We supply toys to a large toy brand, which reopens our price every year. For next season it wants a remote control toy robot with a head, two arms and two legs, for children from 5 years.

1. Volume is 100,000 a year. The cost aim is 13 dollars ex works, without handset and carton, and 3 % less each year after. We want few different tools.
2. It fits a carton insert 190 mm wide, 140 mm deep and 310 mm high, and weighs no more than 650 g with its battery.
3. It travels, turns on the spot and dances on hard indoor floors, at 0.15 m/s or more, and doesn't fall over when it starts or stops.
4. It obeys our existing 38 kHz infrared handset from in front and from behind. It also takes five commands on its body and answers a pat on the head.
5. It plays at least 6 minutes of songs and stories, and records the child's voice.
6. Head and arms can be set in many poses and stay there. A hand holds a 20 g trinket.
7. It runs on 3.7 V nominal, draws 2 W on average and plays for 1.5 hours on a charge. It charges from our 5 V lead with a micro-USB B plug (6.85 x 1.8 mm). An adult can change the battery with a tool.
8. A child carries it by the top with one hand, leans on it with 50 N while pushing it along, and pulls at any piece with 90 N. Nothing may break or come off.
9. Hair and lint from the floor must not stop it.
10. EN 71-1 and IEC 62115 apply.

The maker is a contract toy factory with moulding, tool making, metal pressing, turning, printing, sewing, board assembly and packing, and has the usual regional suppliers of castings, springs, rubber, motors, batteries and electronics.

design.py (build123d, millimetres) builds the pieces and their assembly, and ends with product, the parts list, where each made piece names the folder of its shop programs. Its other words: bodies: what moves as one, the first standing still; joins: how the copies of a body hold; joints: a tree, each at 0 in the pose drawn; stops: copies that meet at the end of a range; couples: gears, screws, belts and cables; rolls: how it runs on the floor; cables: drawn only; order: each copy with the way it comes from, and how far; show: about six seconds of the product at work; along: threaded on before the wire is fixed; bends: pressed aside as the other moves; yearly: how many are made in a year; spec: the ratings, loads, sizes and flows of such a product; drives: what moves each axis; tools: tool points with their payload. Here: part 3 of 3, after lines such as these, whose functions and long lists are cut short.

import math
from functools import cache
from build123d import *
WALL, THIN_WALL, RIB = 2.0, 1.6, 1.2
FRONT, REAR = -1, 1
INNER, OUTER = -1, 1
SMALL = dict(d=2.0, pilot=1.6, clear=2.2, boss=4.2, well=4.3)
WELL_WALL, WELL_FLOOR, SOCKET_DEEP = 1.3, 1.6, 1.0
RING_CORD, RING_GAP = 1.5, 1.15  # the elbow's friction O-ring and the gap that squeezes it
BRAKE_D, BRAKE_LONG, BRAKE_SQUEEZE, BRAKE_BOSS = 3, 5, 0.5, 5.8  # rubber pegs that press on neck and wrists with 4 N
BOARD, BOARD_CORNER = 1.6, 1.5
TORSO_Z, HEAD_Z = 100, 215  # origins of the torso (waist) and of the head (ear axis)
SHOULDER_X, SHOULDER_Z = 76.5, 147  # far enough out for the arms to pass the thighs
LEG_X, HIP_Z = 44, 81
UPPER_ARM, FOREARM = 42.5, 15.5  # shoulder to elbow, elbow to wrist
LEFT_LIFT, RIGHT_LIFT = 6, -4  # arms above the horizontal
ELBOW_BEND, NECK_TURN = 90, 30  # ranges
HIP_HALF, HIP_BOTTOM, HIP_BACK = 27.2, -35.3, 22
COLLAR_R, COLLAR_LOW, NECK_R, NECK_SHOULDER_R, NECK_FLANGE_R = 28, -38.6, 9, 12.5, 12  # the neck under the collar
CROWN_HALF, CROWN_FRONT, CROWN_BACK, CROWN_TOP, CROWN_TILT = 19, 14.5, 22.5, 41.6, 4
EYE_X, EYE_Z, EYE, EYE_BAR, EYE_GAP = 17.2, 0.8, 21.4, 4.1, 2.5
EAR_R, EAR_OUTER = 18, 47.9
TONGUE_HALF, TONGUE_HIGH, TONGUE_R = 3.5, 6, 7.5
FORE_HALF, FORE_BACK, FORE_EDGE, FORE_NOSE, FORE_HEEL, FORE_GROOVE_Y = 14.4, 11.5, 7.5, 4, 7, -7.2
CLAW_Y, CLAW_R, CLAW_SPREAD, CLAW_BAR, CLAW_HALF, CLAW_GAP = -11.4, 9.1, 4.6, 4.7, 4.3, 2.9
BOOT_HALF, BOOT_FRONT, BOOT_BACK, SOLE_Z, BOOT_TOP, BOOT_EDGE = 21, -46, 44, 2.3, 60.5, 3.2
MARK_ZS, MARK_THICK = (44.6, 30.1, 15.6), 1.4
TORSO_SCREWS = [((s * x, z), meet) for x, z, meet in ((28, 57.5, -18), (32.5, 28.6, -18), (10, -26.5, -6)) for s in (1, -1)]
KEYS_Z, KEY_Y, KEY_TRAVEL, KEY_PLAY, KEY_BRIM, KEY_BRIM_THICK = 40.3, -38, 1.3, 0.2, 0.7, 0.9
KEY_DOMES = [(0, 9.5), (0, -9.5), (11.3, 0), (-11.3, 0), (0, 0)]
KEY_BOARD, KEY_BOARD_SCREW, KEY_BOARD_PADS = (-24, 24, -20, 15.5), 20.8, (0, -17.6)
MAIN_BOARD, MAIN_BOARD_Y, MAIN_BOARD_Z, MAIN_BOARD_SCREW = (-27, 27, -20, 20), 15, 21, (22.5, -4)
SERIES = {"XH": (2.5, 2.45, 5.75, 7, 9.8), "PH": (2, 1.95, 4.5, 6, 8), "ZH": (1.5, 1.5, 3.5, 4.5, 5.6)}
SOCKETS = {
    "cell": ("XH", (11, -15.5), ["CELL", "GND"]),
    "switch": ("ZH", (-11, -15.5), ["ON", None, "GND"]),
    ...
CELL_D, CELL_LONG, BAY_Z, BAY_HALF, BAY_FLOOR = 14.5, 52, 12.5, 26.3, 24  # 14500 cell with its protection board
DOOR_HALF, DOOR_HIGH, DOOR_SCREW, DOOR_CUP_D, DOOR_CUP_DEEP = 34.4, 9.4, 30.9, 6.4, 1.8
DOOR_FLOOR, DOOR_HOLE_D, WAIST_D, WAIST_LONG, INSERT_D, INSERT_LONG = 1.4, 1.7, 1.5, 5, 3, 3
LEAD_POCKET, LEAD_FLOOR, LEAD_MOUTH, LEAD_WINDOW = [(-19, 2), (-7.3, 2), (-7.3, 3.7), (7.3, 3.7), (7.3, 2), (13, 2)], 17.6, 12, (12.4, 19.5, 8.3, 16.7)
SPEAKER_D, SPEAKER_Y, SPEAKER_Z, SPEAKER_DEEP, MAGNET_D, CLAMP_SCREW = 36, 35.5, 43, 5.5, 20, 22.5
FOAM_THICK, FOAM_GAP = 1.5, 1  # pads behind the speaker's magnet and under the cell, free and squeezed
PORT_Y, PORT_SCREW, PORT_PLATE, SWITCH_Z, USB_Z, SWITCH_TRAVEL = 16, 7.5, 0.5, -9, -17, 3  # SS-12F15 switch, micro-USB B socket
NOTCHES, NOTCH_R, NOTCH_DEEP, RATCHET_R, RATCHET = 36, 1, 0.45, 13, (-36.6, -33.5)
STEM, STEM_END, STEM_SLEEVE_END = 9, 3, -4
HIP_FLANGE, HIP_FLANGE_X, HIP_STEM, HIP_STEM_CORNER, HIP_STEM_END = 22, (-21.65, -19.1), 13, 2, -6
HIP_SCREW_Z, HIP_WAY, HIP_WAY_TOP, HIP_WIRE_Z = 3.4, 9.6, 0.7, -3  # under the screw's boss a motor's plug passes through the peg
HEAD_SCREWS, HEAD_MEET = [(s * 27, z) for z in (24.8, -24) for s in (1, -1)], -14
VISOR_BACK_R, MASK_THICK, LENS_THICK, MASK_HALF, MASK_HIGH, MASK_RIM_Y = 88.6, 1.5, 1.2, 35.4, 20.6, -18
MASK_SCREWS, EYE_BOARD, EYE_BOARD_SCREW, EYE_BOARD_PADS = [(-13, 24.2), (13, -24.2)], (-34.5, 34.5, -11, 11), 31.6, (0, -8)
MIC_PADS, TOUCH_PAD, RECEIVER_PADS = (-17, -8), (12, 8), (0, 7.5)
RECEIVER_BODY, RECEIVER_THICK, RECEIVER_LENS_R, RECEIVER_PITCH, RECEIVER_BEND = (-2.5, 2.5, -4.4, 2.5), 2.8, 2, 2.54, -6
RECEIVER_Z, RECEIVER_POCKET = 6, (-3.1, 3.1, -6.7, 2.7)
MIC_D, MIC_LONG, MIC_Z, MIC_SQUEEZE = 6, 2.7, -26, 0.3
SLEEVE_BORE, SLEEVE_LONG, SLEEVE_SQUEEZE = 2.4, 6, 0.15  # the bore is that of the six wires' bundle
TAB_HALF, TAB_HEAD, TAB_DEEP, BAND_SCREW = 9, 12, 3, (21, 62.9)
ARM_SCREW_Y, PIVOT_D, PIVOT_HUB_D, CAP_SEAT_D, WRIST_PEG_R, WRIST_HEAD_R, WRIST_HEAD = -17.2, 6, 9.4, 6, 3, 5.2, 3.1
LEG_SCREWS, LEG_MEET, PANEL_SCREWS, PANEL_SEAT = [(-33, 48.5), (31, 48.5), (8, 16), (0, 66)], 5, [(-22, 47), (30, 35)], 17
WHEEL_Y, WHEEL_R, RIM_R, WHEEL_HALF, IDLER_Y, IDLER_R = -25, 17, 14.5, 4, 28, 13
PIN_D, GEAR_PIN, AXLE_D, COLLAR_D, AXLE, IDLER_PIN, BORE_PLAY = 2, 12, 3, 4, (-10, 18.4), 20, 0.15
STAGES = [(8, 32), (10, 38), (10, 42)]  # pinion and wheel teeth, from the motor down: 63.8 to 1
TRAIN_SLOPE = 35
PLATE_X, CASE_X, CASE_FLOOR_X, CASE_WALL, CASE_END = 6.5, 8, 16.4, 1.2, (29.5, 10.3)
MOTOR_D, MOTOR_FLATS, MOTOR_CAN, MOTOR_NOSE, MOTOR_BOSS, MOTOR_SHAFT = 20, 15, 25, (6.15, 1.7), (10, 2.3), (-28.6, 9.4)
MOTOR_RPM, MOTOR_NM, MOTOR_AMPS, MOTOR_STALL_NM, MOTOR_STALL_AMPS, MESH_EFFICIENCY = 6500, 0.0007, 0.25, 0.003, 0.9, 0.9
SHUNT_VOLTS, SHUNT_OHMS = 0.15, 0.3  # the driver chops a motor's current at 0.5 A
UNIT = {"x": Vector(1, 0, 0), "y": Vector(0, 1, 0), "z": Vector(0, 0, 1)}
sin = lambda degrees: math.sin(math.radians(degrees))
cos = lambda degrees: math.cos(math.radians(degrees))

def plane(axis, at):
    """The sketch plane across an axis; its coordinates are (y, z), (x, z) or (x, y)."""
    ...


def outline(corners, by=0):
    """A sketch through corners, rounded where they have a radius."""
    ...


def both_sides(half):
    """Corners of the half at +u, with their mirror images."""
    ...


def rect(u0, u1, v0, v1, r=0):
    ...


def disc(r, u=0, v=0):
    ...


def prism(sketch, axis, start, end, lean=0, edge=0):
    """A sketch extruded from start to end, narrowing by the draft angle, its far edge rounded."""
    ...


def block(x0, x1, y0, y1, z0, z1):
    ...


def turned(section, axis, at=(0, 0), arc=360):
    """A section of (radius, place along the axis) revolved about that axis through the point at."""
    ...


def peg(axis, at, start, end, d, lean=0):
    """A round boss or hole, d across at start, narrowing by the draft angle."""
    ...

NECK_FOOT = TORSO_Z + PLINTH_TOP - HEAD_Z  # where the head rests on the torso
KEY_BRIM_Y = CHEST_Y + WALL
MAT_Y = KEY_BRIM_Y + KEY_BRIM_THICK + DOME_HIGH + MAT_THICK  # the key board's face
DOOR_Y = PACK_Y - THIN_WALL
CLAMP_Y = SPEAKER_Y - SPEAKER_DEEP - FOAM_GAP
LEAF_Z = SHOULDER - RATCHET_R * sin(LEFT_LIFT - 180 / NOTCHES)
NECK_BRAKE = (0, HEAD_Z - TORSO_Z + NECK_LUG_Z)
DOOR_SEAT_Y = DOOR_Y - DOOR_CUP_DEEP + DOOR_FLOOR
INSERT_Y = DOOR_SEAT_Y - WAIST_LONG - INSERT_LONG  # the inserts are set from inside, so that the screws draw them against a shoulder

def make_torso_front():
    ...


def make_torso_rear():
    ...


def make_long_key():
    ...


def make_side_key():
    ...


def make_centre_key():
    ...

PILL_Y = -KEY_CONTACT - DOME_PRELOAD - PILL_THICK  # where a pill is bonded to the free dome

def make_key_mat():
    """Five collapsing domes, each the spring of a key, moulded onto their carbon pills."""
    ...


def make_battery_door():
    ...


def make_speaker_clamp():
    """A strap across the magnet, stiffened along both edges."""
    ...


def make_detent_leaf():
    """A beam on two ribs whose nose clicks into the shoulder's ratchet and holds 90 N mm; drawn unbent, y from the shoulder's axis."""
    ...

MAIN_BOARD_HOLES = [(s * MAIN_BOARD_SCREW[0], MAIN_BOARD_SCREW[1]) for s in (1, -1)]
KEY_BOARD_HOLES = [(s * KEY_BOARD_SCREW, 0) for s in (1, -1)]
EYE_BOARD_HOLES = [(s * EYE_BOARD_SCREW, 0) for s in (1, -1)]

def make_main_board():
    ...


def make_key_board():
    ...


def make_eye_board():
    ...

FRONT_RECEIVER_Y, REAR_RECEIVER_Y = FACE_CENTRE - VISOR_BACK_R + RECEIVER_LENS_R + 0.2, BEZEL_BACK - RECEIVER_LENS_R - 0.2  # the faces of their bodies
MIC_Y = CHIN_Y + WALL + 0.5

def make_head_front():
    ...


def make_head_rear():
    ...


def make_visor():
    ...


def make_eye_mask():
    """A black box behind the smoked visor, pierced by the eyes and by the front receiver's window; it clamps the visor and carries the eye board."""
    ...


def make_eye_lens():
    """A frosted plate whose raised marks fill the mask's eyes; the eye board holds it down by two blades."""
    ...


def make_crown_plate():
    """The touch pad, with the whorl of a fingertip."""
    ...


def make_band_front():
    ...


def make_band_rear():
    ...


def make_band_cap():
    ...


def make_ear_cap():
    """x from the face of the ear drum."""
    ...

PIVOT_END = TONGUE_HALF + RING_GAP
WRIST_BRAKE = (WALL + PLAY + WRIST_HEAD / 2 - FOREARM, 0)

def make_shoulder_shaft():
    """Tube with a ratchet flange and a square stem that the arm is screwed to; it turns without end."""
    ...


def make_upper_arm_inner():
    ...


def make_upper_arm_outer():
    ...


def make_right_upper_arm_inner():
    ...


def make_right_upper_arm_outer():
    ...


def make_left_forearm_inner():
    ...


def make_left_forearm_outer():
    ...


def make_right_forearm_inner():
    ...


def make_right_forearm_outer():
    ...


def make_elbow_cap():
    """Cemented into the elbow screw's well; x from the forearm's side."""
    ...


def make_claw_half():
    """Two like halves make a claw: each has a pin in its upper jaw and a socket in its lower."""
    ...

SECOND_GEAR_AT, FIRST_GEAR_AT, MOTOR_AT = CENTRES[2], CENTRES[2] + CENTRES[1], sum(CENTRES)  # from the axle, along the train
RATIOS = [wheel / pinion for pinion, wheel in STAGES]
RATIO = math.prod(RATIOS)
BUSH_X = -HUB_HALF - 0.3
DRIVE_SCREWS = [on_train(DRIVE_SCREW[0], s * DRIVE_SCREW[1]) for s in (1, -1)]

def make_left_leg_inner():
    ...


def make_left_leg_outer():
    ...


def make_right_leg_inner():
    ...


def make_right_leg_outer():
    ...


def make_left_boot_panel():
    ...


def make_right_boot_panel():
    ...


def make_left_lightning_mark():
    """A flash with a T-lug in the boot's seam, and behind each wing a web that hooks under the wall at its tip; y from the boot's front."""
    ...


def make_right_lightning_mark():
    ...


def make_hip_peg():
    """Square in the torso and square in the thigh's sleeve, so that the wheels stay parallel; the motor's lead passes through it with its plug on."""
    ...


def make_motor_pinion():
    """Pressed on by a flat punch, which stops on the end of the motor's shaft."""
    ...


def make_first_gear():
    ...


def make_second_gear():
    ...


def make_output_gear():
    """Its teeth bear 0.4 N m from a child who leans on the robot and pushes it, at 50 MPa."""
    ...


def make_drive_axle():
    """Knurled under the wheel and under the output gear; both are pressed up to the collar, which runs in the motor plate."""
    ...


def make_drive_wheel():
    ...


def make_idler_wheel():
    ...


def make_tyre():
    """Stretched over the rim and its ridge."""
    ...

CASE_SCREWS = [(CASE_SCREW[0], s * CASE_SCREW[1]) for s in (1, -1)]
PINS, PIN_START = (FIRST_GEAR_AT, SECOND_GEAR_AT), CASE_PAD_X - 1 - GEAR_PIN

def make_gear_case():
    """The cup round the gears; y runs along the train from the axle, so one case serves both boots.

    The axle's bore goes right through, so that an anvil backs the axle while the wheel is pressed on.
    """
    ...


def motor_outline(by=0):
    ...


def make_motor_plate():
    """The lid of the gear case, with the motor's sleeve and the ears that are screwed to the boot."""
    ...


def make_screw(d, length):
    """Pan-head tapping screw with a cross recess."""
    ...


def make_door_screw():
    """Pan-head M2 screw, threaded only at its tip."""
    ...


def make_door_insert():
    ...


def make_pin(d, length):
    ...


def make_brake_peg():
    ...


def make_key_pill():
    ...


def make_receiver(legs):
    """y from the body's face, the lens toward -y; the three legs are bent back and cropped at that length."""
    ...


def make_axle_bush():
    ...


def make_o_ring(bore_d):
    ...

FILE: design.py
def make_wire_sleeve():
    """Clamped in the neck by the head's halves; it takes the pull off the eye board's solder joints."""
    with BuildPart() as piece:
        Cylinder(NECK_R - WALL + SLEEVE_SQUEEZE, SLEEVE_LONG)
        chamfer(piece.edges().filter_by(GeomType.CIRCLE), 0.5)
        Hole(SLEEVE_BORE / 2)
    return piece.part


MOTOR_TAG = (1.5 - MOTOR_CAN, MOTOR_FLATS / 2 + 2.5, 3.5)


def make_motor():
    """x from the front face; two solder tags stand on one flat."""
    x, y, z = MOTOR_TAG
    with BuildPart() as piece:
        extrude(plane("x", -MOTOR_CAN) * motor_outline(), amount=MOTOR_CAN, dir=UNIT["x"])
        add([peg("x", (0, 0), -MOTOR_CAN - MOTOR_BOSS[1], -MOTOR_CAN, MOTOR_BOSS[0]), peg("x", (0, 0), 0, MOTOR_NOSE[1], MOTOR_NOSE[0])])
        add([block(x - 1, x + 1, 0, y, s * z - 0.2, s * z + 0.2) for s in (1, -1)])
        add(peg("x", (0, 0), *MOTOR_SHAFT, PIN_D + 0.06), mode=Mode.SUBTRACT)
    return piece.part


def make_motor_rotor():
    with BuildPart() as piece:
        add(peg("x", (0, 0), *MOTOR_SHAFT, PIN_D))
    return piece.part


def make_cell():
    with BuildPart() as piece:
        add(peg("x", (0, 0), -CELL_LONG / 2, CELL_LONG / 2, CELL_D))
        fillet(piece.edges().filter_by(GeomType.CIRCLE), 0.8)
    return piece.part


def make_speaker():
    """y from the rim's face."""
    r, magnet = SPEAKER_D / 2, MAGNET_D / 2
    with BuildPart() as piece:
        add(turned([(0, -1), (r - 2, -1), (r - 2, 0), (r, 0), (r, -2), (magnet, -3), (magnet, -SPEAKER_DEEP), (0, -SPEAKER_DEEP)], "y"))
    return piece.part


def make_foam_pad():
    with BuildPart() as piece:
        extrude(plane("y", 0) * rect(-6, 6, -3.5, 3.5), amount=FOAM_THICK, dir=UNIT["y"])
    return piece.part


def make_microphone():
    with BuildPart() as piece:
        add(peg("y", (0, 0), 0, MIC_LONG, MIC_D))
        chamfer(piece.edges().sort_by(Axis.Y)[0], 0.3)
    return piece.part


FOIL_Y, FOIL_THICK = 4, 0.1


def make_touch_foil():
    with BuildPart() as piece:
        extrude(rect(-12, 12, -10, 10, 3), amount=FOIL_THICK, dir=-UNIT["z"])
    return piece.part


def ear_plate():
    return prism(rect(-9.8, 9.8, -2.85, 2.85, 1).cut(*(disc(SMALL["clear"] / 2, s * PORT_SCREW) for s in (1, -1))).face(), "y", -PORT_PLATE, 0)


def make_power_switch():
    with BuildPart() as piece:
        add([ear_plate(), block(-5.3, 5.3, -5.7, 0, -2.85, 2.85)] + [block(x - 0.8, x + 0.8, -8.5, -5, -0.2, 0.2) for x in (-3, 0, 3)])
        add(block(-1.5 - SWITCH_TRAVEL / 2, 1.5 + SWITCH_TRAVEL / 2, -2.6, 0, -1.55, 1.55), mode=Mode.SUBTRACT)
    return piece.part


def make_switch_slider():
    with BuildPart() as piece:
        extrude(plane("y", -2.55) * rect(-1.5, 1.5, -1.5, 1.5), amount=10.55, dir=UNIT["y"])
    return piece.part


def make_charge_socket():
    """Micro-USB B: the mouth takes a plug of 6.85 x 1.8."""
    with BuildPart() as piece:
        add([ear_plate(), prism(rect(-3.9, 3.9, -1.45, 1.45, 0.6), "y", -2, HIP_BACK - PORT_Y)] + [block(x - 0.5, x + 0.5, -4.5, -1, -0.2, 0.2) for x in (-2, 2)])
        add(prism(outline(both_sides([(2.7, -0.95), (3.45, -0.1), (3.45, 0.95)])), "y", 1, 7), mode=Mode.SUBTRACT)
    return piece.part


def plug_sizes(series, poles):
    """Half the length and half the width of a plug's body, and the heights of socket and plug."""
    pitch, end, wide, socket_high, plug_high = SERIES[series]
    return (poles - 1) * pitch / 2 + end - 0.5, wide / 2 - 0.5, socket_high, plug_high


def make_socket(series, poles):
    half, wide, high, _ = plug_sizes(series, poles)
    with BuildPart() as piece:
        extrude(rect(-half - 0.5, half + 0.5, -wide - 0.5, wide + 0.5), amount=high)
        add([block(-half, half, -wide, wide, 1.5, high), block(-0.6, 0.6, 0, wide + 1, 2.5, high)], mode=Mode.SUBTRACT)
    return piece.part


LEAD_SOCKET_TAIL = 6


def make_lead_socket():
    """The free socket on a lead, for a PH plug of two poles."""
    half, wide, high, _ = plug_sizes("PH", 2)
    with BuildPart() as piece:
        extrude(plane("z", -LEAD_SOCKET_TAIL) * rect(-3.5, 3.5, -2.7, 2.7), amount=LEAD_SOCKET_TAIL + high)
        add([block(-half, half, -wide, wide, 1.5, high), block(-0.6, 0.6, 0, 2.3, 2.5, high)], mode=Mode.SUBTRACT)
    return piece.part


def make_plug(series, poles):
    half, wide, _, high = plug_sizes(series, poles)
    with BuildPart() as piece:
        add([block(-half - 0.01, half + 0.01, -wide - 0.01, wide + 0.01, 1.5, high), block(-0.5, 0.5, 0, wide + 0.45, 2.6, high)])
        extrude(plane("z", high - 1) * rect(-half - 0.45, half + 0.45, -wide - 0.5, wide + 0.5), amount=1)
    return piece.part


# ================================================================ places
TORSO, HEAD = Pos(0, 0, TORSO_Z), Pos(0, 0, HEAD_Z)
FLIP, ABOUT_FACE, UPRIGHT = Rot(0, 180, 0), Rot(0, 0, 180), Rot(90, 0, 0)
SIDES = {"left": 1, "right": -1}
LIFTS = {"left": LEFT_LIFT, "right": RIGHT_LIFT}
OUTWARD = {"left": Pos(), "right": FLIP}
SHOULDERS = {n: Pos(s * SHOULDER_X, 0, SHOULDER_Z) * Rot(-LIFTS[n], 0, 0) for n, s in SIDES.items()}
ELBOWS = {n: SHOULDERS[n] * Pos(0, -UPPER_ARM, 0) for n in SIDES}
WRISTS = {n: ELBOWS[n] * Pos(0, -FOREARM, 0) for n in SIDES}
LEGS = {n: Pos(s * LEG_X, 0, 0) for n, s in SIDES.items()}
UPPER_ARMS, FOREARMS = [SHOULDERS[n] * OUTWARD[n] for n in SIDES], [ELBOWS[n] * OUTWARD[n] for n in SIDES]
DRIVES = [LEGS[n] * Pos(0, WHEEL_Y, WHEEL_R) * Rot(TRAIN_SLOPE, 0, 0) * OUTWARD[n] for n in SIDES]
MOTORS = [drive * Pos(PLATE_X, MOTOR_AT, 0) for drive in DRIVES]
IDLERS = [leg * Pos(0, IDLER_Y, IDLER_R) for leg in LEGS.values()]
HIPS = [LEGS["left"] * Pos(0, 0, HIP_Z), LEGS["right"] * Pos(0, 0, HIP_Z) * ABOUT_FACE]
KEYS = TORSO * Pos(0, KEY_BRIM_Y, KEYS_Z)
MAIN = TORSO * Pos(0, MAIN_BOARD_Y, MAIN_BOARD_Z) * UPRIGHT
KEYPAD = TORSO * Pos(0, MAT_Y + BOARD, KEYS_Z) * UPRIGHT
EYES = HEAD * Pos(0, MASK_RIM_Y + BOARD, EYE_Z) * UPRIGHT
FOIL = HEAD * Pos(0, 0, CROWN_TOP - THIN_WALL) * Rot(CROWN_TILT, 0, 0) * Pos(0, FOIL_Y, 0)
LEAD_X, LEAD_Y = 1, (LEAD_FLOOR + BAY_FLOOR - FOAM_GAP) / 2
LEAD = TORSO * Pos(LEAD_X, LEAD_Y, BAY_Z) * Rot(0, -90, 0)
SLEEVE_Z = HEAD_Z + NECK_FOOT - WALL
SWITCH, USB = TORSO * Pos(0, PORT_Y, SWITCH_Z), TORSO * Pos(0, PORT_Y, USB_Z)
REAR_RECEIVER, REAR_RECEIVER_LEGS = HEAD * Pos(0, REAR_RECEIVER_Y, RECEIVER_Z) * ABOUT_FACE, 5


def seat(axis, at, level, side):
    """The place of a screw or ring at that level of an axis, its head toward that side."""
    return Location(Plane(plane(axis, level).from_local_coords(at), z_dir=UNIT[axis] * side))


if __name__ == "__main__":
    big_screw, small_screw, short_screw = make_screw(2.6, 8), make_screw(2, 6), make_screw(2, 5)
    long_key, side_key, leaf, ear_cap = make_long_key(), make_side_key(), make_detent_leaf(), make_ear_cap()
    shaft, elbow_cap, claw = make_shoulder_shaft(), make_elbow_cap(), make_claw_half()
    hip_peg, left_mark, right_mark, idler = make_hip_peg(), make_left_lightning_mark(), make_right_lightning_mark(), make_idler_wheel()
    case, plate, motor, rotor, pinion = make_gear_case(), make_motor_plate(), make_motor(), make_motor_rotor(), make_motor_pinion()
    first, second, output, axle, wheel, tyre = make_first_gear(), make_second_gear(), make_output_gear(), make_drive_axle(), make_drive_wheel(), make_tyre()
    gear_pin, idler_pin, small_ring = make_pin(PIN_D, GEAR_PIN), make_pin(AXLE_D, IDLER_PIN), make_o_ring(PIVOT_D)
    bush, foam_pad, brake, pill, door_screw, insert = make_axle_bush(), make_foam_pad(), make_brake_peg(), make_key_pill(), make_door_screw(), make_door_insert()
    sockets, plugs = ({name: MAIN * Pos(*at, BOARD) * make(series, len(nets)) for name, (series, at, nets) in SOCKETS.items()} for make in (make_socket, make_plug))
    legs = list(zip(LEGS.values(), SIDES.values()))
    assembly = Compound(children=[
        TORSO * make_torso_rear(),  # Torso rear-1
        TORSO * make_torso_front(),  # Torso front-1
        *[TORSO * seat("y", at, meet + WELL_FLOOR, REAR) * big_screw for at, meet in TORSO_SCREWS],  # Torso screw
        *[KEYS * turn * long_key for turn in OUTWARD.values()],  # Long key
        *[KEYS * turn * side_key for turn in OUTWARD.values()],  # Side key
        KEYS * make_centre_key(),  # Centre key-1
        TORSO * Pos(0, MAT_Y, KEYS_Z) * make_key_mat(),  # Key mat-1
        *[TORSO * Pos(x, MAT_Y + PILL_Y, KEYS_Z + z) * pill for x, z in KEY_DOMES],  # Key pill
        KEYPAD * make_key_board(),  # Key board-1
        *[KEYPAD * seat("z", at, 0, -1) * small_screw for at in KEY_BOARD_HOLES],  # Key board screw
        MAIN * make_main_board(),  # Main board-1
        *[MAIN * seat("z", at, BOARD, 1) * small_screw for at in MAIN_BOARD_HOLES],  # Main board screw
        sockets["cell"],  # Supply socket-1
        plugs["cell"],  # Supply plug-1
        sockets["switch"],  # Switch socket-1
        plugs["switch"],  # Switch plug-1
        sockets["charge"],  # Charger socket-1
        plugs["charge"],  # Charger plug-1
        *[sockets[f"{name} motor"] for name in SIDES],  # Socket
        *[plugs[f"{name} motor"] for name in SIDES],  # Plug
        sockets["speaker"],  # Speaker socket-1
        plugs["speaker"],  # Speaker plug-1
        sockets["head"],  # Head socket-1
        plugs["head"],  # Head plug-1
        sockets["keys"],  # Keypad socket-1
        plugs["keys"],  # Keypad plug-1
        TORSO * Pos(0, SPEAKER_Y, SPEAKER_Z) * make_speaker(),  # Speaker-1

        TORSO * Pos(0, CLAMP_Y, SPEAKER_Z) * make_speaker_clamp(),  # Speaker clamp-1
        *[TORSO * Pos(*at) * foam_pad for at in ((0, CLAMP_Y, SPEAKER_Z), (LEAD_X, BAY_FLOOR - FOAM_GAP, BAY_Z))],  # Foam pad
        *[TORSO * seat("y", (s * CLAMP_SCREW, SPEAKER_Z), CLAMP_Y - THIN_WALL, FRONT) * small_screw for s in (1, -1)],  # Clamp screw
        SWITCH * make_power_switch(),  # Power switch-1
        SWITCH * Pos(SWITCH_TRAVEL / 2, 0, 0) * make_switch_slider(),  # Switch slider-1
        USB * make_charge_socket(),  # Charge socket-1
        *[port * seat("y", (s * PORT_SCREW, 0), -PORT_PLATE, FRONT) * short_screw for port in (SWITCH, USB) for s in (1, -1)],  # Port screw
        TORSO * Pos(0, BAY_FLOOR + CELL_D / 2, BAY_Z) * make_cell(),  # Cell-1
        LEAD * make_lead_socket(),  # Lead socket-1
        LEAD * make_plug("PH", 2),  # Cell plug-1
        TORSO * Pos(0, DOOR_Y, BAY_Z) * make_battery_door(),  # Battery door-1
        *[TORSO * seat("y", (s * DOOR_SCREW, BAY_Z), DOOR_SEAT_Y, REAR) * door_screw for s in (1, -1)],  # Door screw
        *[TORSO * seat("y", (s * DOOR_SCREW, BAY_Z), INSERT_Y + INSERT_LONG, REAR) * insert for s in (1, -1)],  # Door insert
        *[TORSO * Pos(s * (SHOULDER_X + sum(RATCHET) / 2), 0, LEAF_Z) * leaf for s in (1, -1)],  # Detent leaf
        HEAD * make_head_front(),  # Head front-1
        HEAD * make_head_rear(),  # Head rear-1
        *[HEAD * seat("y", at, HEAD_MEET + WELL_FLOOR, REAR) * big_screw for at in HEAD_SCREWS],  # Head screw
        HEAD * make_visor(),  # Visor-1
        HEAD * make_eye_mask(),  # Eye mask-1
        HEAD * make_eye_lens(),  # Eye lens-1
        *[HEAD * seat("y", at, MASK_RIM_Y, REAR) * small_screw for at in MASK_SCREWS],  # Mask screw
        EYES * make_eye_board(),  # Eye board-1
        *[EYES * seat("z", at, 0, -1) * small_screw for at in EYE_BOARD_HOLES],  # Eye board screw
        HEAD * Pos(0, FRONT_RECEIVER_Y, RECEIVER_Z) * make_receiver(MASK_RIM_Y - FRONT_RECEIVER_Y),  # Front receiver-1
        REAR_RECEIVER * make_receiver(REAR_RECEIVER_LEGS),  # Rear receiver-1
        HEAD * Pos(0, MIC_Y, MIC_Z) * make_microphone(),  # Microphone-1
        Pos(0, 0, SLEEVE_Z) * make_wire_sleeve(),  # Wire sleeve-1
        HEAD * make_crown_plate(),  # Crown plate-1
        FOIL * make_touch_foil(),  # Touch foil-1
        HEAD * make_band_front(),  # Band front-1
        HEAD * make_band_rear(),  # Band rear-1
        HEAD * make_band_cap(),  # Band cap-1
        *[HEAD * seat("y", (s * BAND_SCREW[0], BAND_SCREW[1]), WELL_FLOOR, REAR) * small_screw for s in (1, -1)],  # Band screw
        *[HEAD * turn * Pos(EAR_OUTER, 0, 0) * ear_cap for turn in OUTWARD.values()],  # Ear cap
        TORSO * seat("y", NECK_BRAKE, BRAKE_SQUEEZE - NECK_FLANGE_R, FRONT) * brake,  # Neck brake-1
        *[place * shaft for place in (SHOULDERS["left"], SHOULDERS["right"] * ABOUT_FACE)],  # Shoulder shaft
        SHOULDERS["left"] * make_upper_arm_inner(),  # Upper arm inner-1
        SHOULDERS["left"] * make_upper_arm_outer(),  # Upper arm outer-1
        SHOULDERS["right"] * make_right_upper_arm_inner(),  # Right upper arm inner-1
        SHOULDERS["right"] * make_right_upper_arm_outer(),  # Right upper arm outer-1
        *[arm * seat("x", (0, 0), STEM_END - WELL_FLOOR, INNER) * big_screw for arm in UPPER_ARMS],  # Shoulder screw
        *[arm * seat("x", (ARM_SCREW_Y, 0), -WELL_FLOOR, INNER) * small_screw for arm in UPPER_ARMS],  # Arm screw
        ELBOWS["left"] * make_left_forearm_inner(),  # Left forearm inner-1
        ELBOWS["left"] * make_left_forearm_outer(),  # Left forearm outer-1
        ELBOWS["right"] * make_right_forearm_inner(),  # Right forearm inner-1
        ELBOWS["right"] * make_right_forearm_outer(),  # Right forearm outer-1
        *[arm * seat("x", (0, 0), TONGUE_HALF + RING_GAP / 2, OUTER) * small_ring for arm in FOREARMS],  # Elbow ring
        *[arm * seat("x", (0, 0), PIVOT_END + WELL_FLOOR, OUTER) * big_screw for arm in FOREARMS],  # Elbow screw
        *[arm * Pos(FORE_HALF, 0, 0) * elbow_cap for arm in FOREARMS],  # Elbow cap
        *[wrist * turn * claw for wrist in WRISTS.values() for turn in OUTWARD.values()],  # Claw half
        *[arm * seat("x", WRIST_BRAKE, WRIST_HEAD_R - BRAKE_SQUEEZE, OUTER) * brake for arm in FOREARMS],  # Wrist brake
        LEGS["left"] * make_left_leg_inner(),  # Left leg inner-1
        LEGS["left"] * make_left_leg_outer(),  # Left leg outer-1
        LEGS["right"] * make_right_leg_inner(),  # Right leg inner-1
        LEGS["right"] * make_right_leg_outer(),  # Right leg outer-1
        *[leg * seat("x", at, s * (LEG_MEET - WELL_FLOOR), -s) * big_screw for leg, s in legs for at in LEG_SCREWS],  # Leg screw
        LEGS["left"] * make_left_boot_panel(),  # Left boot panel-1
        LEGS["right"] * make_right_boot_panel(),  # Right boot panel-1
        *[leg * seat("x", at, s * (PANEL_SEAT - WELL_FLOOR), -s) * small_screw for leg, s in legs for at in PANEL_SCREWS],  # Panel screw
        *[LEGS["left"] * Pos(0, BOOT_FRONT, z) * left_mark for z in MARK_ZS],  # Left lightning mark
        *[LEGS["right"] * Pos(0, BOOT_FRONT, z) * right_mark for z in MARK_ZS],  # Right lightning mark
        *[hip * hip_peg for hip in HIPS],  # Hip peg
        *[hip * seat("x", (0, HIP_SCREW_Z), HIP_STEM_END + WELL_FLOOR, OUTER) * big_screw for hip in HIPS],  # Hip screw
        *[drive * case for drive in DRIVES],  # Gear case
        *[drive * plate for drive in DRIVES],  # Motor plate
        *[drive * seat("x", at, PLATE_X, INNER) * small_screw for drive in DRIVES for at in CASE_SCREWS],  # Case screw
        *[leg * seat("x", at, s * PLATE_X, -s) * small_screw for leg, s in legs for at in DRIVE_SCREWS],  # Drive screw
        *[place * motor for place in MOTORS],  # Motor
        *[place * rotor for place in MOTORS],  # Motor rotor
        *[drive * Pos(0, MOTOR_AT, 0) * pinion for drive in DRIVES],  # Motor pinion
        *[drive * Pos(0, FIRST_GEAR_AT, 0) * first for drive in DRIVES],  # First gear
        *[drive * Pos(0, SECOND_GEAR_AT, 0) * second for drive in DRIVES],  # Second gear
        *[drive * seat("x", (y, 0), PIN_START, OUTER) * gear_pin for drive in DRIVES for y in PINS],  # Gear pin
        *[drive * output for drive in DRIVES],  # Output gear
        *[drive * axle for drive in DRIVES],  # Drive axle
        *[drive * Pos(BUSH_X, 0, 0) * bush for drive in DRIVES],  # Axle bush
        *[drive * wheel for drive in DRIVES],  # Drive wheel
        *[drive * tyre for drive in DRIVES],  # Tyre
        *[place * idler for place in IDLERS],  # Idler wheel
        *[place * seat("x", (0, 0), -IDLER_PIN / 2, OUTER) * idler_pin for place in IDLERS],  # Idler pin
    ])


# ================================================================ product
WHITE, NAVY, BLACK = "#eeeef4 plastic", "#14233f plastic", "#08080c plastic"
X, Y, Z = [1, 0, 0], [0, 1, 0], [0, 0, 1]
minus = lambda way: [-v for v in way]
point = lambda place, *at: [round(v, 3) for v in (place * Pos(*(at or (0, 0, 0)))).position]
copies = lambda name, first, last=None: [f"{name}-{k}" for k in range(first, (last or first) + 1)]
put = lambda names, way=None, travel=0, **more: {"put": names if isinstance(names, list) else [names], **({"from": way, "travel": travel} if way else {}), **more}


def made(material, finish, *names):
    return {name: {"folder": name.lower().replace(" ", "_"), "material": material, "finish": finish} for name in names}


def bought(what, *names, **more):
    return {name: {"bought": what, **more} for name in names}


MOTOR_NAME = "FA-130 brushed DC motor 3-6 V 1.5 W with knurled shaft and 100 nF suppressor"
SWITCH_NAME = "slide switch SS-12F15 G8 50 V 0.5 A"
pieces = {
    **made("ABS", WHITE, "Torso front", "Torso rear", "Battery door", "Head front", "Head rear", "Band front", "Band rear", "Claw half",
           "Left boot panel", "Right boot panel", "Left lightning mark", "Right lightning mark", "Speaker clamp"),
    **made("ABS", NAVY, "Long key", "Side key", "Centre key", "Crown plate", "Band cap", "Ear cap", "Shoulder shaft", "Upper arm inner", "Upper arm outer",
           "Right upper arm inner", "Right upper arm outer", "Left forearm inner", "Left forearm outer", "Right forearm inner", "Right forearm outer",
           "Elbow cap", "Hip peg", "Left leg inner", "Left leg outer", "Right leg inner", "Right leg outer"),
    **made("ABS", BLACK, "Eye mask"),
    **made("PC", "#06062c clear", "Visor"),
    **made("PC", "#1414ff plastic", "Eye lens"),
    **made("acetal (POM)", "white plastic", "First gear", "Second gear", "Output gear", "Gear case", "Motor plate", "Drive wheel", "Idler wheel", "Detent leaf"),
    **made("PA6", "white plastic", "Motor pinion"),
    **made("TPE", "black rubber", "Tyre"),
    **made("silicone", "grey rubber", "Key mat"),
    **made("cold-heading steel C10C", "nickel", "Drive axle"),
    **made("FR4", "green", "Main board", "Key board"),
    **made("FR4", "black", "Eye board"),
    **bought("TAPPING 2.6x8", "Torso screw", "Head screw", "Shoulder screw", "Elbow screw", "Leg screw", "Hip screw"),
    **bought("TAPPING 2x6", "Key board screw", "Main board screw", "Clamp screw", "Mask screw", "Eye board screw", "Band screw", "Arm screw",
             "Panel screw", "Case screw", "Drive screw"),
    **bought("TAPPING 2x5", "Port screw"),
    **bought("captive pan head screw M2 x 8 with a waist of 1.5 x 5", "Door screw", material="steel", finish="zinc steel", grams=0.25,
             threads=[{"male": True, "d": 2, "pitch": 0.4, "from": [0, 0, -WAIST_LONG], "to": [0, 0, -WAIST_LONG - INSERT_LONG]}]),
    **bought(f"INSERT M2x{INSERT_LONG}", "Door insert"),
    **bought(f"ISO2338 {PIN_D}x{GEAR_PIN}", "Gear pin"),
    **bought(f"ISO2338 {AXLE_D}x{IDLER_PIN}", "Idler pin"),
    **bought("sintered bronze bush 3 x 5 x 3, oiled", "Axle bush", material="bronze", finish="bronze", grams=0.25),
    **bought("ORING 6x1.5", "Elbow ring"),
    **bought("EPDM rubber cord 3 x 5, 70 Shore A", "Neck brake", "Wrist brake", material="rubber", finish="black rubber", grams=0.04),
    **bought("conductive carbon rubber pill 2.5 x 0.5, 100 ohm", "Key pill", material="silicone", finish="black rubber", grams=0.003),
    **bought("infrared receiver TSOP38238, 38 kHz, 2.5 to 5.5 V", "Front receiver", "Rear receiver", finish="black plastic", grams=0.3),
    **bought(MOTOR_NAME, "Motor", material="steel", finish="zinc steel", grams=16.5),
    **bought(MOTOR_NAME, "Motor rotor", material="steel", finish="steel", grams=0.8),
    **bought("14500 lithium-ion cell 3.7 V 900 mAh with lead, protection board and its thermistor", "Cell", finish="#2a7a4a plastic", grams=21),
    **bought("self-adhesive EVA foam pad 12 x 7 x 1.5", "Foam pad", material="foam", finish="black foam", grams=0.01),
    **bought("speaker 36 mm 16 ohm 1 W", "Speaker", material="steel", finish="zinc steel", grams=8),
    **bought("electret microphone 4 x 1.5 in a rubber sleeve 6 x 2.7", "Microphone", finish="black rubber", grams=0.3),
    **bought("rubber strain relief sleeve 14.3 x 2.4 x 6, slit", "Wire sleeve", material="rubber", finish="black rubber", grams=1),
    **bought("self-adhesive copper foil 24 x 20, touch electrode", "Touch foil", material="copper", finish="copper", grams=0.2),
    **bought(SWITCH_NAME, "Power switch", material="steel", finish="zinc steel", grams=0.9),
    **bought(SWITCH_NAME, "Switch slider", finish="black plastic", grams=0.1),
    **bought("micro-USB B charging socket 5 V 1 A with screw ears", "Charge socket", material="steel", finish="nickel", grams=0.8),
    **bought("JST XH socket B2B-XH-A 3 A", "Supply socket", finish="white plastic", grams=0.3),
    **bought("JST XH plug XHP-2 3 A", "Supply plug", finish="white plastic", grams=0.2),
    **{f"{name} {half}": {"bought": f"JST ZH {half} {number} 1 A", "finish": "white plastic", "grams": 0.1}
       for name, poles in (("Speaker", 2), ("Switch", 3), ("Charger", 4)) for half, number in (("socket", f"B{poles}B-ZR"), ("plug", f"ZHR-{poles}"))},
    **bought("JST PH socket B2B-PH-K 2 A", "Socket", finish="white plastic", grams=0.2),
    **bought("JST PH plug PHR-2 2 A", "Plug", "Cell plug", finish="white plastic", grams=0.1),
    **bought("PH 2.0 wire-to-wire socket, 2 poles, 2 A", "Lead socket", finish="white plastic", grams=0.3),
    **bought("JST PH socket B6B-PH-K 2 A", "Head socket", finish="white plastic", grams=0.3),
    **bought("JST PH plug PHR-6 2 A", "Head plug", finish="white plastic", grams=0.3),
    **bought("JST PH socket B3B-PH-K 2 A", "Keypad socket", finish="white plastic", grams=0.2),
    **bought("JST PH plug PHR-3 2 A", "Keypad plug", finish="white plastic", grams=0.15),
}
pieces["Detent leaf"]["flexible"] = True

KEY_COPIES = {"top key": "Long key-1", "bottom key": "Long key-2", "left key": "Side key-1", "right key": "Side key-2", "centre key": "Centre key-1"}
ALL_SOCKETS, ALL_PLUGS = ([*copies(half.capitalize(), 1, 2), *(f"{name} {half}-1" for name in ("Supply", "Switch", "Charger", "Speaker", "Head", "Keypad"))]
                          for half in ("socket", "plug"))
PILLS = copies("Key pill", 1, len(KEY_DOMES))
bodies = {
    "frame": ["Torso rear-1"],
    "head": ["Head front-1", "Head rear-1", *copies("Head screw", 1, 4), "Visor-1", "Eye mask-1", "Eye lens-1", *copies("Mask screw", 1, 2), "Eye board-1",
             *copies("Eye board screw", 1, 2), "Microphone-1", "Wire sleeve-1", "Crown plate-1", "Touch foil-1", "Band front-1", "Band rear-1", "Band cap-1",
             *copies("Band screw", 1, 2), *copies("Ear cap", 1, 2), "Front receiver-1", "Rear receiver-1"],
    "slider": ["Switch slider-1"],
    **{name: [copy] for name, copy in KEY_COPIES.items()},
}
joins = [["Microphone-1", "Head front-1", "press"], ["Touch foil-1", "Crown plate-1", "glue"], ["Foam pad-1", "Speaker clamp-1", "glue"],
         ["Foam pad-2", "Lead socket-1", "glue"], ["Cell plug-1", "Lead socket-1", "press"], ["Neck brake-1", "Torso front-1", "press"],
         ["Front receiver-1", "Eye board-1", "solder"], ["Rear receiver-1", "Head rear-1", "glue"],
         *([pill, "Key mat-1", "overmould"] for pill in PILLS), *([insert, "Torso rear-1", "press"] for insert in copies("Door insert", 1, 2)),
         *(["Wire sleeve-1", half, "clamp"] for half in ("Head front-1", "Head rear-1")),
         *([socket, "Main board-1", "solder"] for socket in ALL_SOCKETS), *([plug, socket, "press"] for plug, socket in zip(ALL_PLUGS, ALL_SOCKETS))]
joints = [
    {"name": "neck", "type": "hinge", "on": "frame", "moves": "head", "at": point(HEAD, 0, 0, NECK_FOOT), "axis": Z, "range": [-NECK_TURN, NECK_TURN],
     "holds_by": ["Neck brake-1", "Head front-1"]},
    {"name": "power switch", "type": "slide", "on": "frame", "moves": "slider", "at": point(SWITCH), "axis": minus(X), "range": [0, SWITCH_TRAVEL],
     "holds_by": ["Switch slider-1", "Power switch-1"]},
    *({"name": name, "type": "slide", "on": "frame", "moves": name, "at": point(KEYS, x, 0, z), "axis": Y, "range": [0, KEY_TRAVEL]}
      for name, (x, z) in zip(KEY_COPIES, KEY_DOMES)),
]
stops = [*({"joint": "neck", "at": s * NECK_TURN, "between": ["Head rear-1", "Torso rear-1"]} for s in (1, -1)),
         *({"joint": "power switch", "at": at, "between": ["Switch slider-1", "Power switch-1"]} for at in (0, SWITCH_TRAVEL)),
         *({"joint": name, "at": at, "between": [copy, other]} for name, copy in KEY_COPIES.items() for at, other in ((0, "Torso front-1"), (KEY_TRAVEL, "Key board-1")))]
bends = [["Key mat-1", copy] for copy in KEY_COPIES.values()]
couples, drives, tools, order = [], [], [], []
AT_THE_WHEEL = RATIO * MESH_EFFICIENCY ** len(STAGES)
MOTOR_PEAK_NM = MOTOR_NM + (MOTOR_STALL_NM - MOTOR_NM) * (SHUNT_VOLTS / SHUNT_OHMS - MOTOR_AMPS) / (MOTOR_STALL_AMPS - MOTOR_AMPS)

for k, (name, s) in enumerate(SIDES.items(), 1):
    Name, out, inward, drive = name.capitalize(), [s, 0, 0], [-s, 0, 0], DRIVES[k - 1]
    two = lambda piece: copies(piece, 2 * k - 1, 2 * k)
    own = lambda *names: [f"{piece}-{k}" for piece in names]
    forearm_inner, forearm_outer, leg_inner, leg_outer = (f"{Name} {part}-1" for part in ("forearm inner", "forearm outer", "leg inner", "leg outer"))
    arm_inner, arm_outer = (f"{'Upper arm' if name == 'left' else 'Right upper arm'} {half}-1" for half in ("inner", "outer"))
    ahead = [0, -cos(LIFTS[name]), sin(LIFTS[name])]
    bodies |= {
        f"{name} upper arm": [arm_inner, arm_outer, *own("Shoulder shaft", "Shoulder screw", "Arm screw")],
        f"{name} forearm": [forearm_inner, forearm_outer, *own("Elbow ring", "Elbow screw", "Elbow cap", "Wrist brake")],
        f"{name} claw": two("Claw half"),
        f"{name} wheel": own("Drive axle", "Output gear", "Drive wheel", "Tyre"),
        f"{name} second gear": own("Second gear"),
        f"{name} first gear": own("First gear"),
        f"{name} motor": own("Motor rotor", "Motor pinion"),
        f"{name} idler": own("Idler wheel"),
    }
    joins += [[*two("Claw half"), "glue"], [arm_inner, arm_outer, "glue"], [f"Elbow cap-{k}", forearm_outer, "glue"], [f"Wrist brake-{k}", forearm_outer, "press"],
              [f"Axle bush-{k}", leg_inner, "press"], [*own("Motor pinion", "Motor rotor"), "press"],
              [*own("Output gear", "Drive axle"), "press"], [*own("Drive wheel", "Drive axle"), "press"], [*own("Tyre", "Drive wheel"), "press"]]
    joints += [
        {"name": f"{name} shoulder", "type": "hinge", "on": "frame", "moves": f"{name} upper arm", "at": point(SHOULDERS[name], s * sum(RATCHET) / 2, 0, 0), "axis": minus(X),
         "holds_by": own("Detent leaf", "Shoulder shaft")},
        {"name": f"{name} elbow", "type": "hinge", "on": f"{name} upper arm", "moves": f"{name} forearm", "at": point(ELBOWS[name]), "axis": minus(X),
         "range": [0, ELBOW_BEND], "holds_by": [f"Elbow ring-{k}", arm_outer]},
        {"name": f"{name} wrist", "type": "hinge", "on": f"{name} forearm", "moves": f"{name} claw", "at": point(WRISTS[name]), "axis": ahead,
         "holds_by": [f"Wrist brake-{k}", two("Claw half")[k - 1]]},
        {"name": f"{name} idler", "type": "hinge", "on": "frame", "moves": f"{name} idler", "at": point(IDLERS[k - 1]), "axis": X},
        *({"name": f"{name} {part}", "type": "hinge", "on": "frame", "moves": f"{name} {part}", "at": point(drive, CASE_X, along, 0), "axis": X}
          for part, along in (("wheel", 0), ("second gear", SECOND_GEAR_AT), ("first gear", FIRST_GEAR_AT), ("motor", MOTOR_AT))),
    ]
    stops += [*({"joint": f"{name} elbow", "at": at, "between": [forearm_inner, arm_inner]} for at in (0, ELBOW_BEND))]
    bends.append(own("Detent leaf", "Shoulder shaft"))
    couples += [{"follows": f"{name} second gear", "drive": f"{name} wheel", "ratio": -RATIOS[2], "between": own("Second gear", "Output gear")},
                {"follows": f"{name} first gear", "drive": f"{name} second gear", "ratio": -RATIOS[1], "between": own("First gear", "Second gear")},
                {"follows": f"{name} motor", "drive": f"{name} first gear", "ratio": -RATIOS[0], "between": own("Motor pinion", "First gear")}]
    drives.append({"joint": f"{name} wheel", "by": own("Motor", "Motor rotor"), "rated": round(MOTOR_NM * AT_THE_WHEEL, 3), "peak": round(MOTOR_PEAK_NM * AT_THE_WHEEL, 3),
                   "speed": round(6 * MOTOR_RPM / RATIO), "brake": False})
    tools.append({"on": two("Claw half")[0], "at": point(WRISTS[name], 0, CLAW_Y, 0), "payload_kg": 0.02})
    order += [
        {"group": f"{name} motor", "steps": [put(own("Motor", "Motor rotor")), put(own("Motor pinion"), out, 12)]},
        {"group": f"{name} axle", "steps": [put(own("Drive axle")), put(own("Output gear"), out, 14)]},
        {"group": f"{name} wheel", "steps": [put(own("Drive wheel")), put(own("Tyre"), out, 12)]},
        {"group": f"{name} drive", "steps": [put(own("Gear case")), put(two("Gear pin"), inward, 16), put(own("Second gear"), inward, 16), put(own("First gear"), inward, 16),
                                             put(f"@{name} axle", inward, 32), put(own("Motor plate"), inward, 22), put(two("Case screw"), inward, 18),
                                             put(f"@{name} motor", inward, 24), put(f"@{name} wheel", inward, 20)]},
        {"group": f"{name} inner shell", "steps": [put(leg_inner), put(own("Axle bush"), out, 14), put(own("Hip peg"), inward, 22), put(own("Hip screw"), out, 22)]},
        {"group": f"{name} leg", "steps": [put(leg_outer), put(f"{Name} boot panel-1", out, 10), put(two("Panel screw"), inward, 26), put(f"@{name} drive", inward, 28),
                                           put(two("Drive screw"), inward, 32), put(own("Idler pin"), inward, 40), put(own("Idler wheel"), inward, 26),
                                           put(copies(f"{Name} lightning mark", 1, 3), inward, 20), put(f"@{name} inner shell", inward, 34),
                                           put(copies("Leg screw", 4 * k - 3, 4 * k), inward, 40)]},
        {"group": f"{name} claw", "steps": [put(two("Claw half")[0]), put(two("Claw half")[1], minus(X), 8)]},
        {"group": f"{name} forearm shell", "steps": [put(forearm_outer), put(own("Wrist brake"), inward, 16)]},
        {"group": f"{name} upper arm", "steps": [put(arm_outer), put(arm_inner, inward, 8), put(own("Arm screw"), inward, 16),
                                                 put(own("Shoulder shaft"), inward, 20), put(own("Shoulder screw"), inward, 52)]},
        {"group": f"{name} arm", "steps": [put(forearm_inner), put(f"@{name} upper arm", out, 40), put(own("Elbow ring"), out, 14), put(f"@{name} claw", out, 20),
                                           put(f"@{name} forearm shell", out, 20), put(own("Elbow screw"), out, 20), put(own("Elbow cap"), out, 8)]},
    ]

order += [
    {"group": "band", "steps": [put("Band front-1"), put(["Band cap-1", *copies("Ear cap", 1, 2)], Y, 22), put("Band rear-1", Y, 22), put(copies("Band screw", 1, 2), Y, 16)]},
    {"group": "crown", "steps": [put("Crown plate-1"), put("Touch foil-1", minus(Z), 12)]},
    {"group": "eye board", "steps": [put("Eye board-1"), put("Front receiver-1", minus(Y), 6)]},
    {"group": "eyes", "steps": [put("Eye mask-1"), put("Eye lens-1", Y, 24), put("@eye board", Y, 24), put(copies("Eye board screw", 1, 2), Y, 10)]},
    {"group": "head back", "steps": [put("Head rear-1"), put("Rear receiver-1", minus(Y), 54)]},
    {"group": "head", "steps": [put("Head front-1"), put(["Visor-1", "Microphone-1"], Y, 44), put("@eyes", Y, 42), put(copies("Mask screw", 1, 2), Y, 28),
                                put(["@crown", "@band"], Y, 24), put("Wire sleeve-1", Y, 16), put("@head back", Y, 42), put(copies("Head screw", 1, 4), Y, 60)]},
    {"group": "mat", "steps": [put("Key mat-1"), put(PILLS, Y, 4)]},
    {"group": "chest", "steps": [put("Torso front-1"), put("Neck brake-1", Y, 22), put(list(KEY_COPIES.values()), Y, 42), put("@mat", Y, 38), put("Key board-1", Y, 34),
                                 put(copies("Key board screw", 1, 2), Y, 38)]},
    {"group": "door", "steps": [put("Battery door-1"), put(copies("Door screw", 1, 2), Y, 14)]},
    {"group": "clamp", "steps": [put("Speaker clamp-1"), put("Foam pad-1", Y, 6)]},
    {"group": "cell lead", "steps": [put("Lead socket-1"), put("Foam pad-2", Y, 6), put("Cell plug-1", minus(X), 10)]},
    {"group": "main board", "steps": [put("Main board-1"), put(ALL_SOCKETS, minus(Y), 8)]},
    # The rear shell lies on its back in a nest, which also carries legs, arms and head until the chest is screwed on
    put("Torso rear-1"), put(copies("Door insert", 1, 2), minus(Y), 56),
    put("Speaker-1", minus(Y), 60), put("@clamp", minus(Y), 55), put(copies("Clamp screw", 1, 2), minus(Y), 58),
    put(["Power switch-1", "Switch slider-1"], minus(Y), 46), put("Charge socket-1", minus(Y), 46), put(copies("Port screw", 1, 4), minus(Y), 44),
    put("@main board", minus(Y), 40), put(copies("Main board screw", 1, 2), minus(Y), 42), put(copies("Detent leaf", 1, 2), minus(Y), 42),
    put(["@left leg", "@right leg"], minus(Y), 90), put(["@left arm", "@right arm"], minus(Y), 65), put("@head", minus(Y), 80),
    put(ALL_PLUGS, minus(Y), 36),
    put("@chest", minus(Y), 90), put(copies("Torso screw", 1, 6), Y, 70),
    put("@cell lead", Y, 26), put("Cell-1", Y, 24), put("@door", Y, 14),
]


def wire(colour, d, *through):
    """A lead through (x, y, z, direction), on the frame unless a body is named first."""
    stations = [s if isinstance(s[0], str) else ("frame", *s) for s in through]
    return {"d": d, "finish": f"{colour} rubber", "through": [[body, [round(v, 2) for v in (x, y, z)], list(way)] for body, x, y, z, way in stations]}


def from_plug(name, net):
    """Where the wire of that net leaves its plug on the main board."""
    series, (x, z), nets = SOCKETS[name]
    pitch, *_, high = SERIES[series]
    return (*point(MAIN, x + (nets.index(net) - (len(nets) - 1) / 2) * pitch, z, BOARD + high), minus(Y))


def poles(name):
    """Colour, side and start of the red and the black wire of a lead: red on the first pin, black on the last."""
    nets = SOCKETS[name][2]
    return [(colour, p, from_plug(name, net)) for (colour, p), net in zip(POLES, (nets[0], nets[-1]))]


# Rails: VBAT, 3.0 to 4.2 V and 2 A at most, from the cell through the resettable fuse and a P MOSFET that blocks a reversed cell;
# VCC, the same after a second P MOSFET (4 A); the power switch works its gate (0.04 mA), and so cuts both drives;
# +3V3, 25 mA, from VCC by an MCP1700, for the ATtiny1616 controller, the sound flash and the keys;
# VBUS, 5 V and 0.3 A, from the charging socket to the MCP73831 charger.
# Left and right motor (0.25 A running): one bridge of the DRV8847 each, by two 26 AWG wires through each hip peg. The driver holds a jammed motor
# to 0.5 A (1 W), and the controller, which reads both shunts, switches it off after 1 s. Speeds are ramped over 0.4 s; at rest the bridges coast.
# Speaker (0.4 W): a PAM8302A on the controller's DAC, two wires; a W25Q32 holds 8 minutes of songs and stories (16 kHz ADPCM) and the recordings.
# Five keys: a resistor ladder on one analogue input, three wires.
# Eye LEDs (one output, by a transistor), microphone and touch foil (one input each), both infrared receivers (open collectors on one input):
# eye board, six wires through the neck; three wires run on to the rear receiver.
# There are no brakes, encoders or fans.
WIRE, THIN_WIRE, PAD_PITCH = 1.1, 0.8, 3.6
POLES = (("red", -1), ("black", 1))
cables = [
    *(wire(colour, WIRE, start, (s * 17 + p, -3 - 0.7 * p * s, 99, minus(Z)), (s * 13 + p, -0.6 * p * s, 86, minus(Z)),
           (s * 23, -0.6 * p * s, HIP_Z + HIP_WIRE_Z, [s, 0, 0]), (s * (LEG_X + HIP_STEM_END + WELL_FLOOR), -0.6 * p * s, HIP_Z + HIP_WIRE_Z, [s, 0, 0]),
           (s * (LEG_X + 1), 8 + p, 68, minus(Z)), (s * (LEG_X - 8), 16 - 2 * p, 53 + 1.5 * p, [-s, 0.3, -0.6]),
           (*point(motor_place, MOTOR_TAG[0], MOTOR_TAG[1], s * p * MOTOR_TAG[2]), [0, -cos(TRAIN_SLOPE), -sin(TRAIN_SLOPE)]))
      for (name, s), motor_place in zip(SIDES.items(), MOTORS) for colour, p, start in poles(f"{name} motor")),
    *(wire(colour, WIRE, start, (11.5 + p, -1, 100.5, minus(Z)), (14 + p, 3.5, 91, [0, 0.3, -1]), (15.5 + p, 10, 86, Y), (17.5 + p, 17, 94, Z),
           (18 + p, 19.5, 106, Z), (12.5, LEAD_Y, TORSO_Z + BAY_Z + p, minus(X)), (*point(LEAD, p, 0, -LEAD_SOCKET_TAIL), minus(X))) for colour, p, start in poles("cell")),
    *(wire(colour, WIRE, (*point(LEAD, p, 0, SERIES["PH"][-1]), minus(X)), (*point(TORSO, -17, BAY_FLOOR + 0.1, BAY_Z + p), [-1, 0.7, 0])) for colour, p in POLES),
    *(wire(colour, THIN_WIRE, start, (-8 + p, -3, 98.5, [0.4, 0, -1]), (*point(SWITCH, 1.5 + 1.5 * p, -8.5, 0), Y)) for colour, p, start in poles("switch")),
    *(wire(colour, THIN_WIRE, start, (1.5 * p, -7, 95, minus(Z)), (*point(USB, 2 * p, -4.5, 0), Y)) for colour, p, start in poles("charge")),
    *(wire(colour, THIN_WIRE, start, (p, 3, 141, Z), (2 * p, 12, 147, [0, 1, 0.3]),
           (*point(TORSO, 3 * p, SPEAKER_Y - 2.6, SPEAKER_Z + 14), Y)) for colour, p, start in poles("speaker")),
    # the keys' wires lie in a loop, so that the chest can be laid aside while it is plugged in
    *(wire(colour, THIN_WIRE, from_plug("keys", net), (15 + p, -1, 130, minus(Z)), (15 + p, -1, 117, minus(Z)), (15 + p, -6, 112, minus(Y)), (15 + p, -11, 117, Z),
           (15 + p, -11, 146, Z), (15 + p, -16, 151, minus(Y)), (15 + p, -21, 146, minus(Z)), (1 + 1.8 * p, -21, 129, minus(Z)),
           (*point(KEYPAD, p * PAD_PITCH / 2, KEY_BOARD_PADS[1], 0), minus(Y)))
      for colour, p, net in zip(("red", "white", "black"), (-2, 0, 2), SOCKETS["keys"][2])),
    *(wire(colour, THIN_WIRE, from_plug("head", net), (0.7 * p - 9, -5, 146, [0.4, 0, 1]),
           *(("head", THIN_WIRE * cos(lay), THIN_WIRE * sin(lay), SLEEVE_Z + end * (SLEEVE_LONG / 2 + 1), Z) for end in (-1, 1)), ("head", p, 0, 194, Z),
           ("head", *point(EYES, p * PAD_PITCH / 2, EYE_BOARD_PADS[1], 0), minus(Y)))
      for colour, p, lay, net in zip(("red", "blue", "yellow", "green", "white", "black"), range(-5, 6, 2), (150, 210, 90, 270, 30, 330), SOCKETS["head"][2])),
    # the rear receiver's wires hang in a loop, so that the head's back can lie beside the face
    *(wire(colour, THIN_WIRE, ("head", *point(REAR_RECEIVER, -p * RECEIVER_PITCH, REAR_RECEIVER_LEGS, RECEIVER_BEND), minus(Y)), ("head", 2 * p, 22, HEAD_Z - 8, minus(Z)),
           ("head", 2 * p, 14, HEAD_Z - 22, minus(Y)), ("head", 2 * p, 6, HEAD_Z - 8, Z), ("head", 2 * p, 2, HEAD_Z + 10, [0, -0.5, 1]),
           ("head", *point(EYES, RECEIVER_PADS[0] + p * PAD_PITCH, RECEIVER_PADS[1], 0), minus(Y)))
      for colour, p in (("red", -1), ("black", 0), ("white", 1))),
    *(wire(colour, THIN_WIRE, ("head", *point(HEAD, p, MIC_Y + MIC_LONG, MIC_Z), Y), ("head", -3 + p, -16, HEAD_Z + MIC_Z + 1, Y), ("head", -10 + p, -9, HEAD_Z - 16, Z),
           ("head", *point(EYES, MIC_PADS[0] + p, MIC_PADS[1], 0), minus(Y))) for colour, p in POLES),
    wire("yellow", THIN_WIRE, ("head", *point(FOIL, 8, -4, -FOIL_THICK), minus(Z)), ("head", 10, -3, HEAD_Z + 20, minus(Z)), ("head", *point(EYES, *TOUCH_PAD, 0), minus(Y))),
]

product = {
    "name": "Remote control toy robot",
    "yearly": 100000,
    "pieces": pieces,
    "bodies": bodies,
    "joins": joins,
    "joints": joints,
    "stops": stops,
    "couples": couples,
    "bends": bends,
    "drives": drives,
    "tools": tools,
    "rolls": {"along": minus(Y),
              "wheels": [[f"{name} {part}", f"{piece}-{k}"] for k, name in enumerate(SIDES, 1) for part, piece in (("wheel", "Tyre"), ("idler", "Idler wheel"))]},
    "cables": cables,
    "order": order,
    "show": [
        {"move": {"centre key": KEY_TRAVEL}, "seconds": 0.2},
        {"move": {"centre key": 0}, "light": True, "seconds": 0.3},
        {"move": {"roll": 110, "neck": NECK_TURN, "left shoulder": 25, "right shoulder": -25}, "seconds": 0.8},
        {"move": {"roll": 220, "neck": -NECK_TURN, "left shoulder": -30, "right shoulder": 30}, "seconds": 0.9},
        {"move": {"neck": 0}, "seconds": 0.4},
        {"move": {"roll": 120, "left shoulder": 100, "right shoulder": -40, "left wrist": 180}, "seconds": 1},
        {"move": {"left shoulder": -55, "right shoulder": -45, "right wrist": 180}, "seconds": 0.7},
        {"move": {"left elbow": 80, "right elbow": 80}, "seconds": 0.5},
        {"move": {"left elbow": 0, "right elbow": 0}, "seconds": 0.5},
        {"move": {"roll": 40, "left shoulder": -40, "right shoulder": 110}, "seconds": 0.8},
        {"move": {"roll": 0, "left shoulder": 0, "right shoulder": 0, "left wrist": 0, "right wrist": 0}, "seconds": 0.9},
    ],
    "spec": {"grams": 560, "size": [188, None, 290], "volts": 3.7, "watts": 2, "run_hours": 1.5},
}
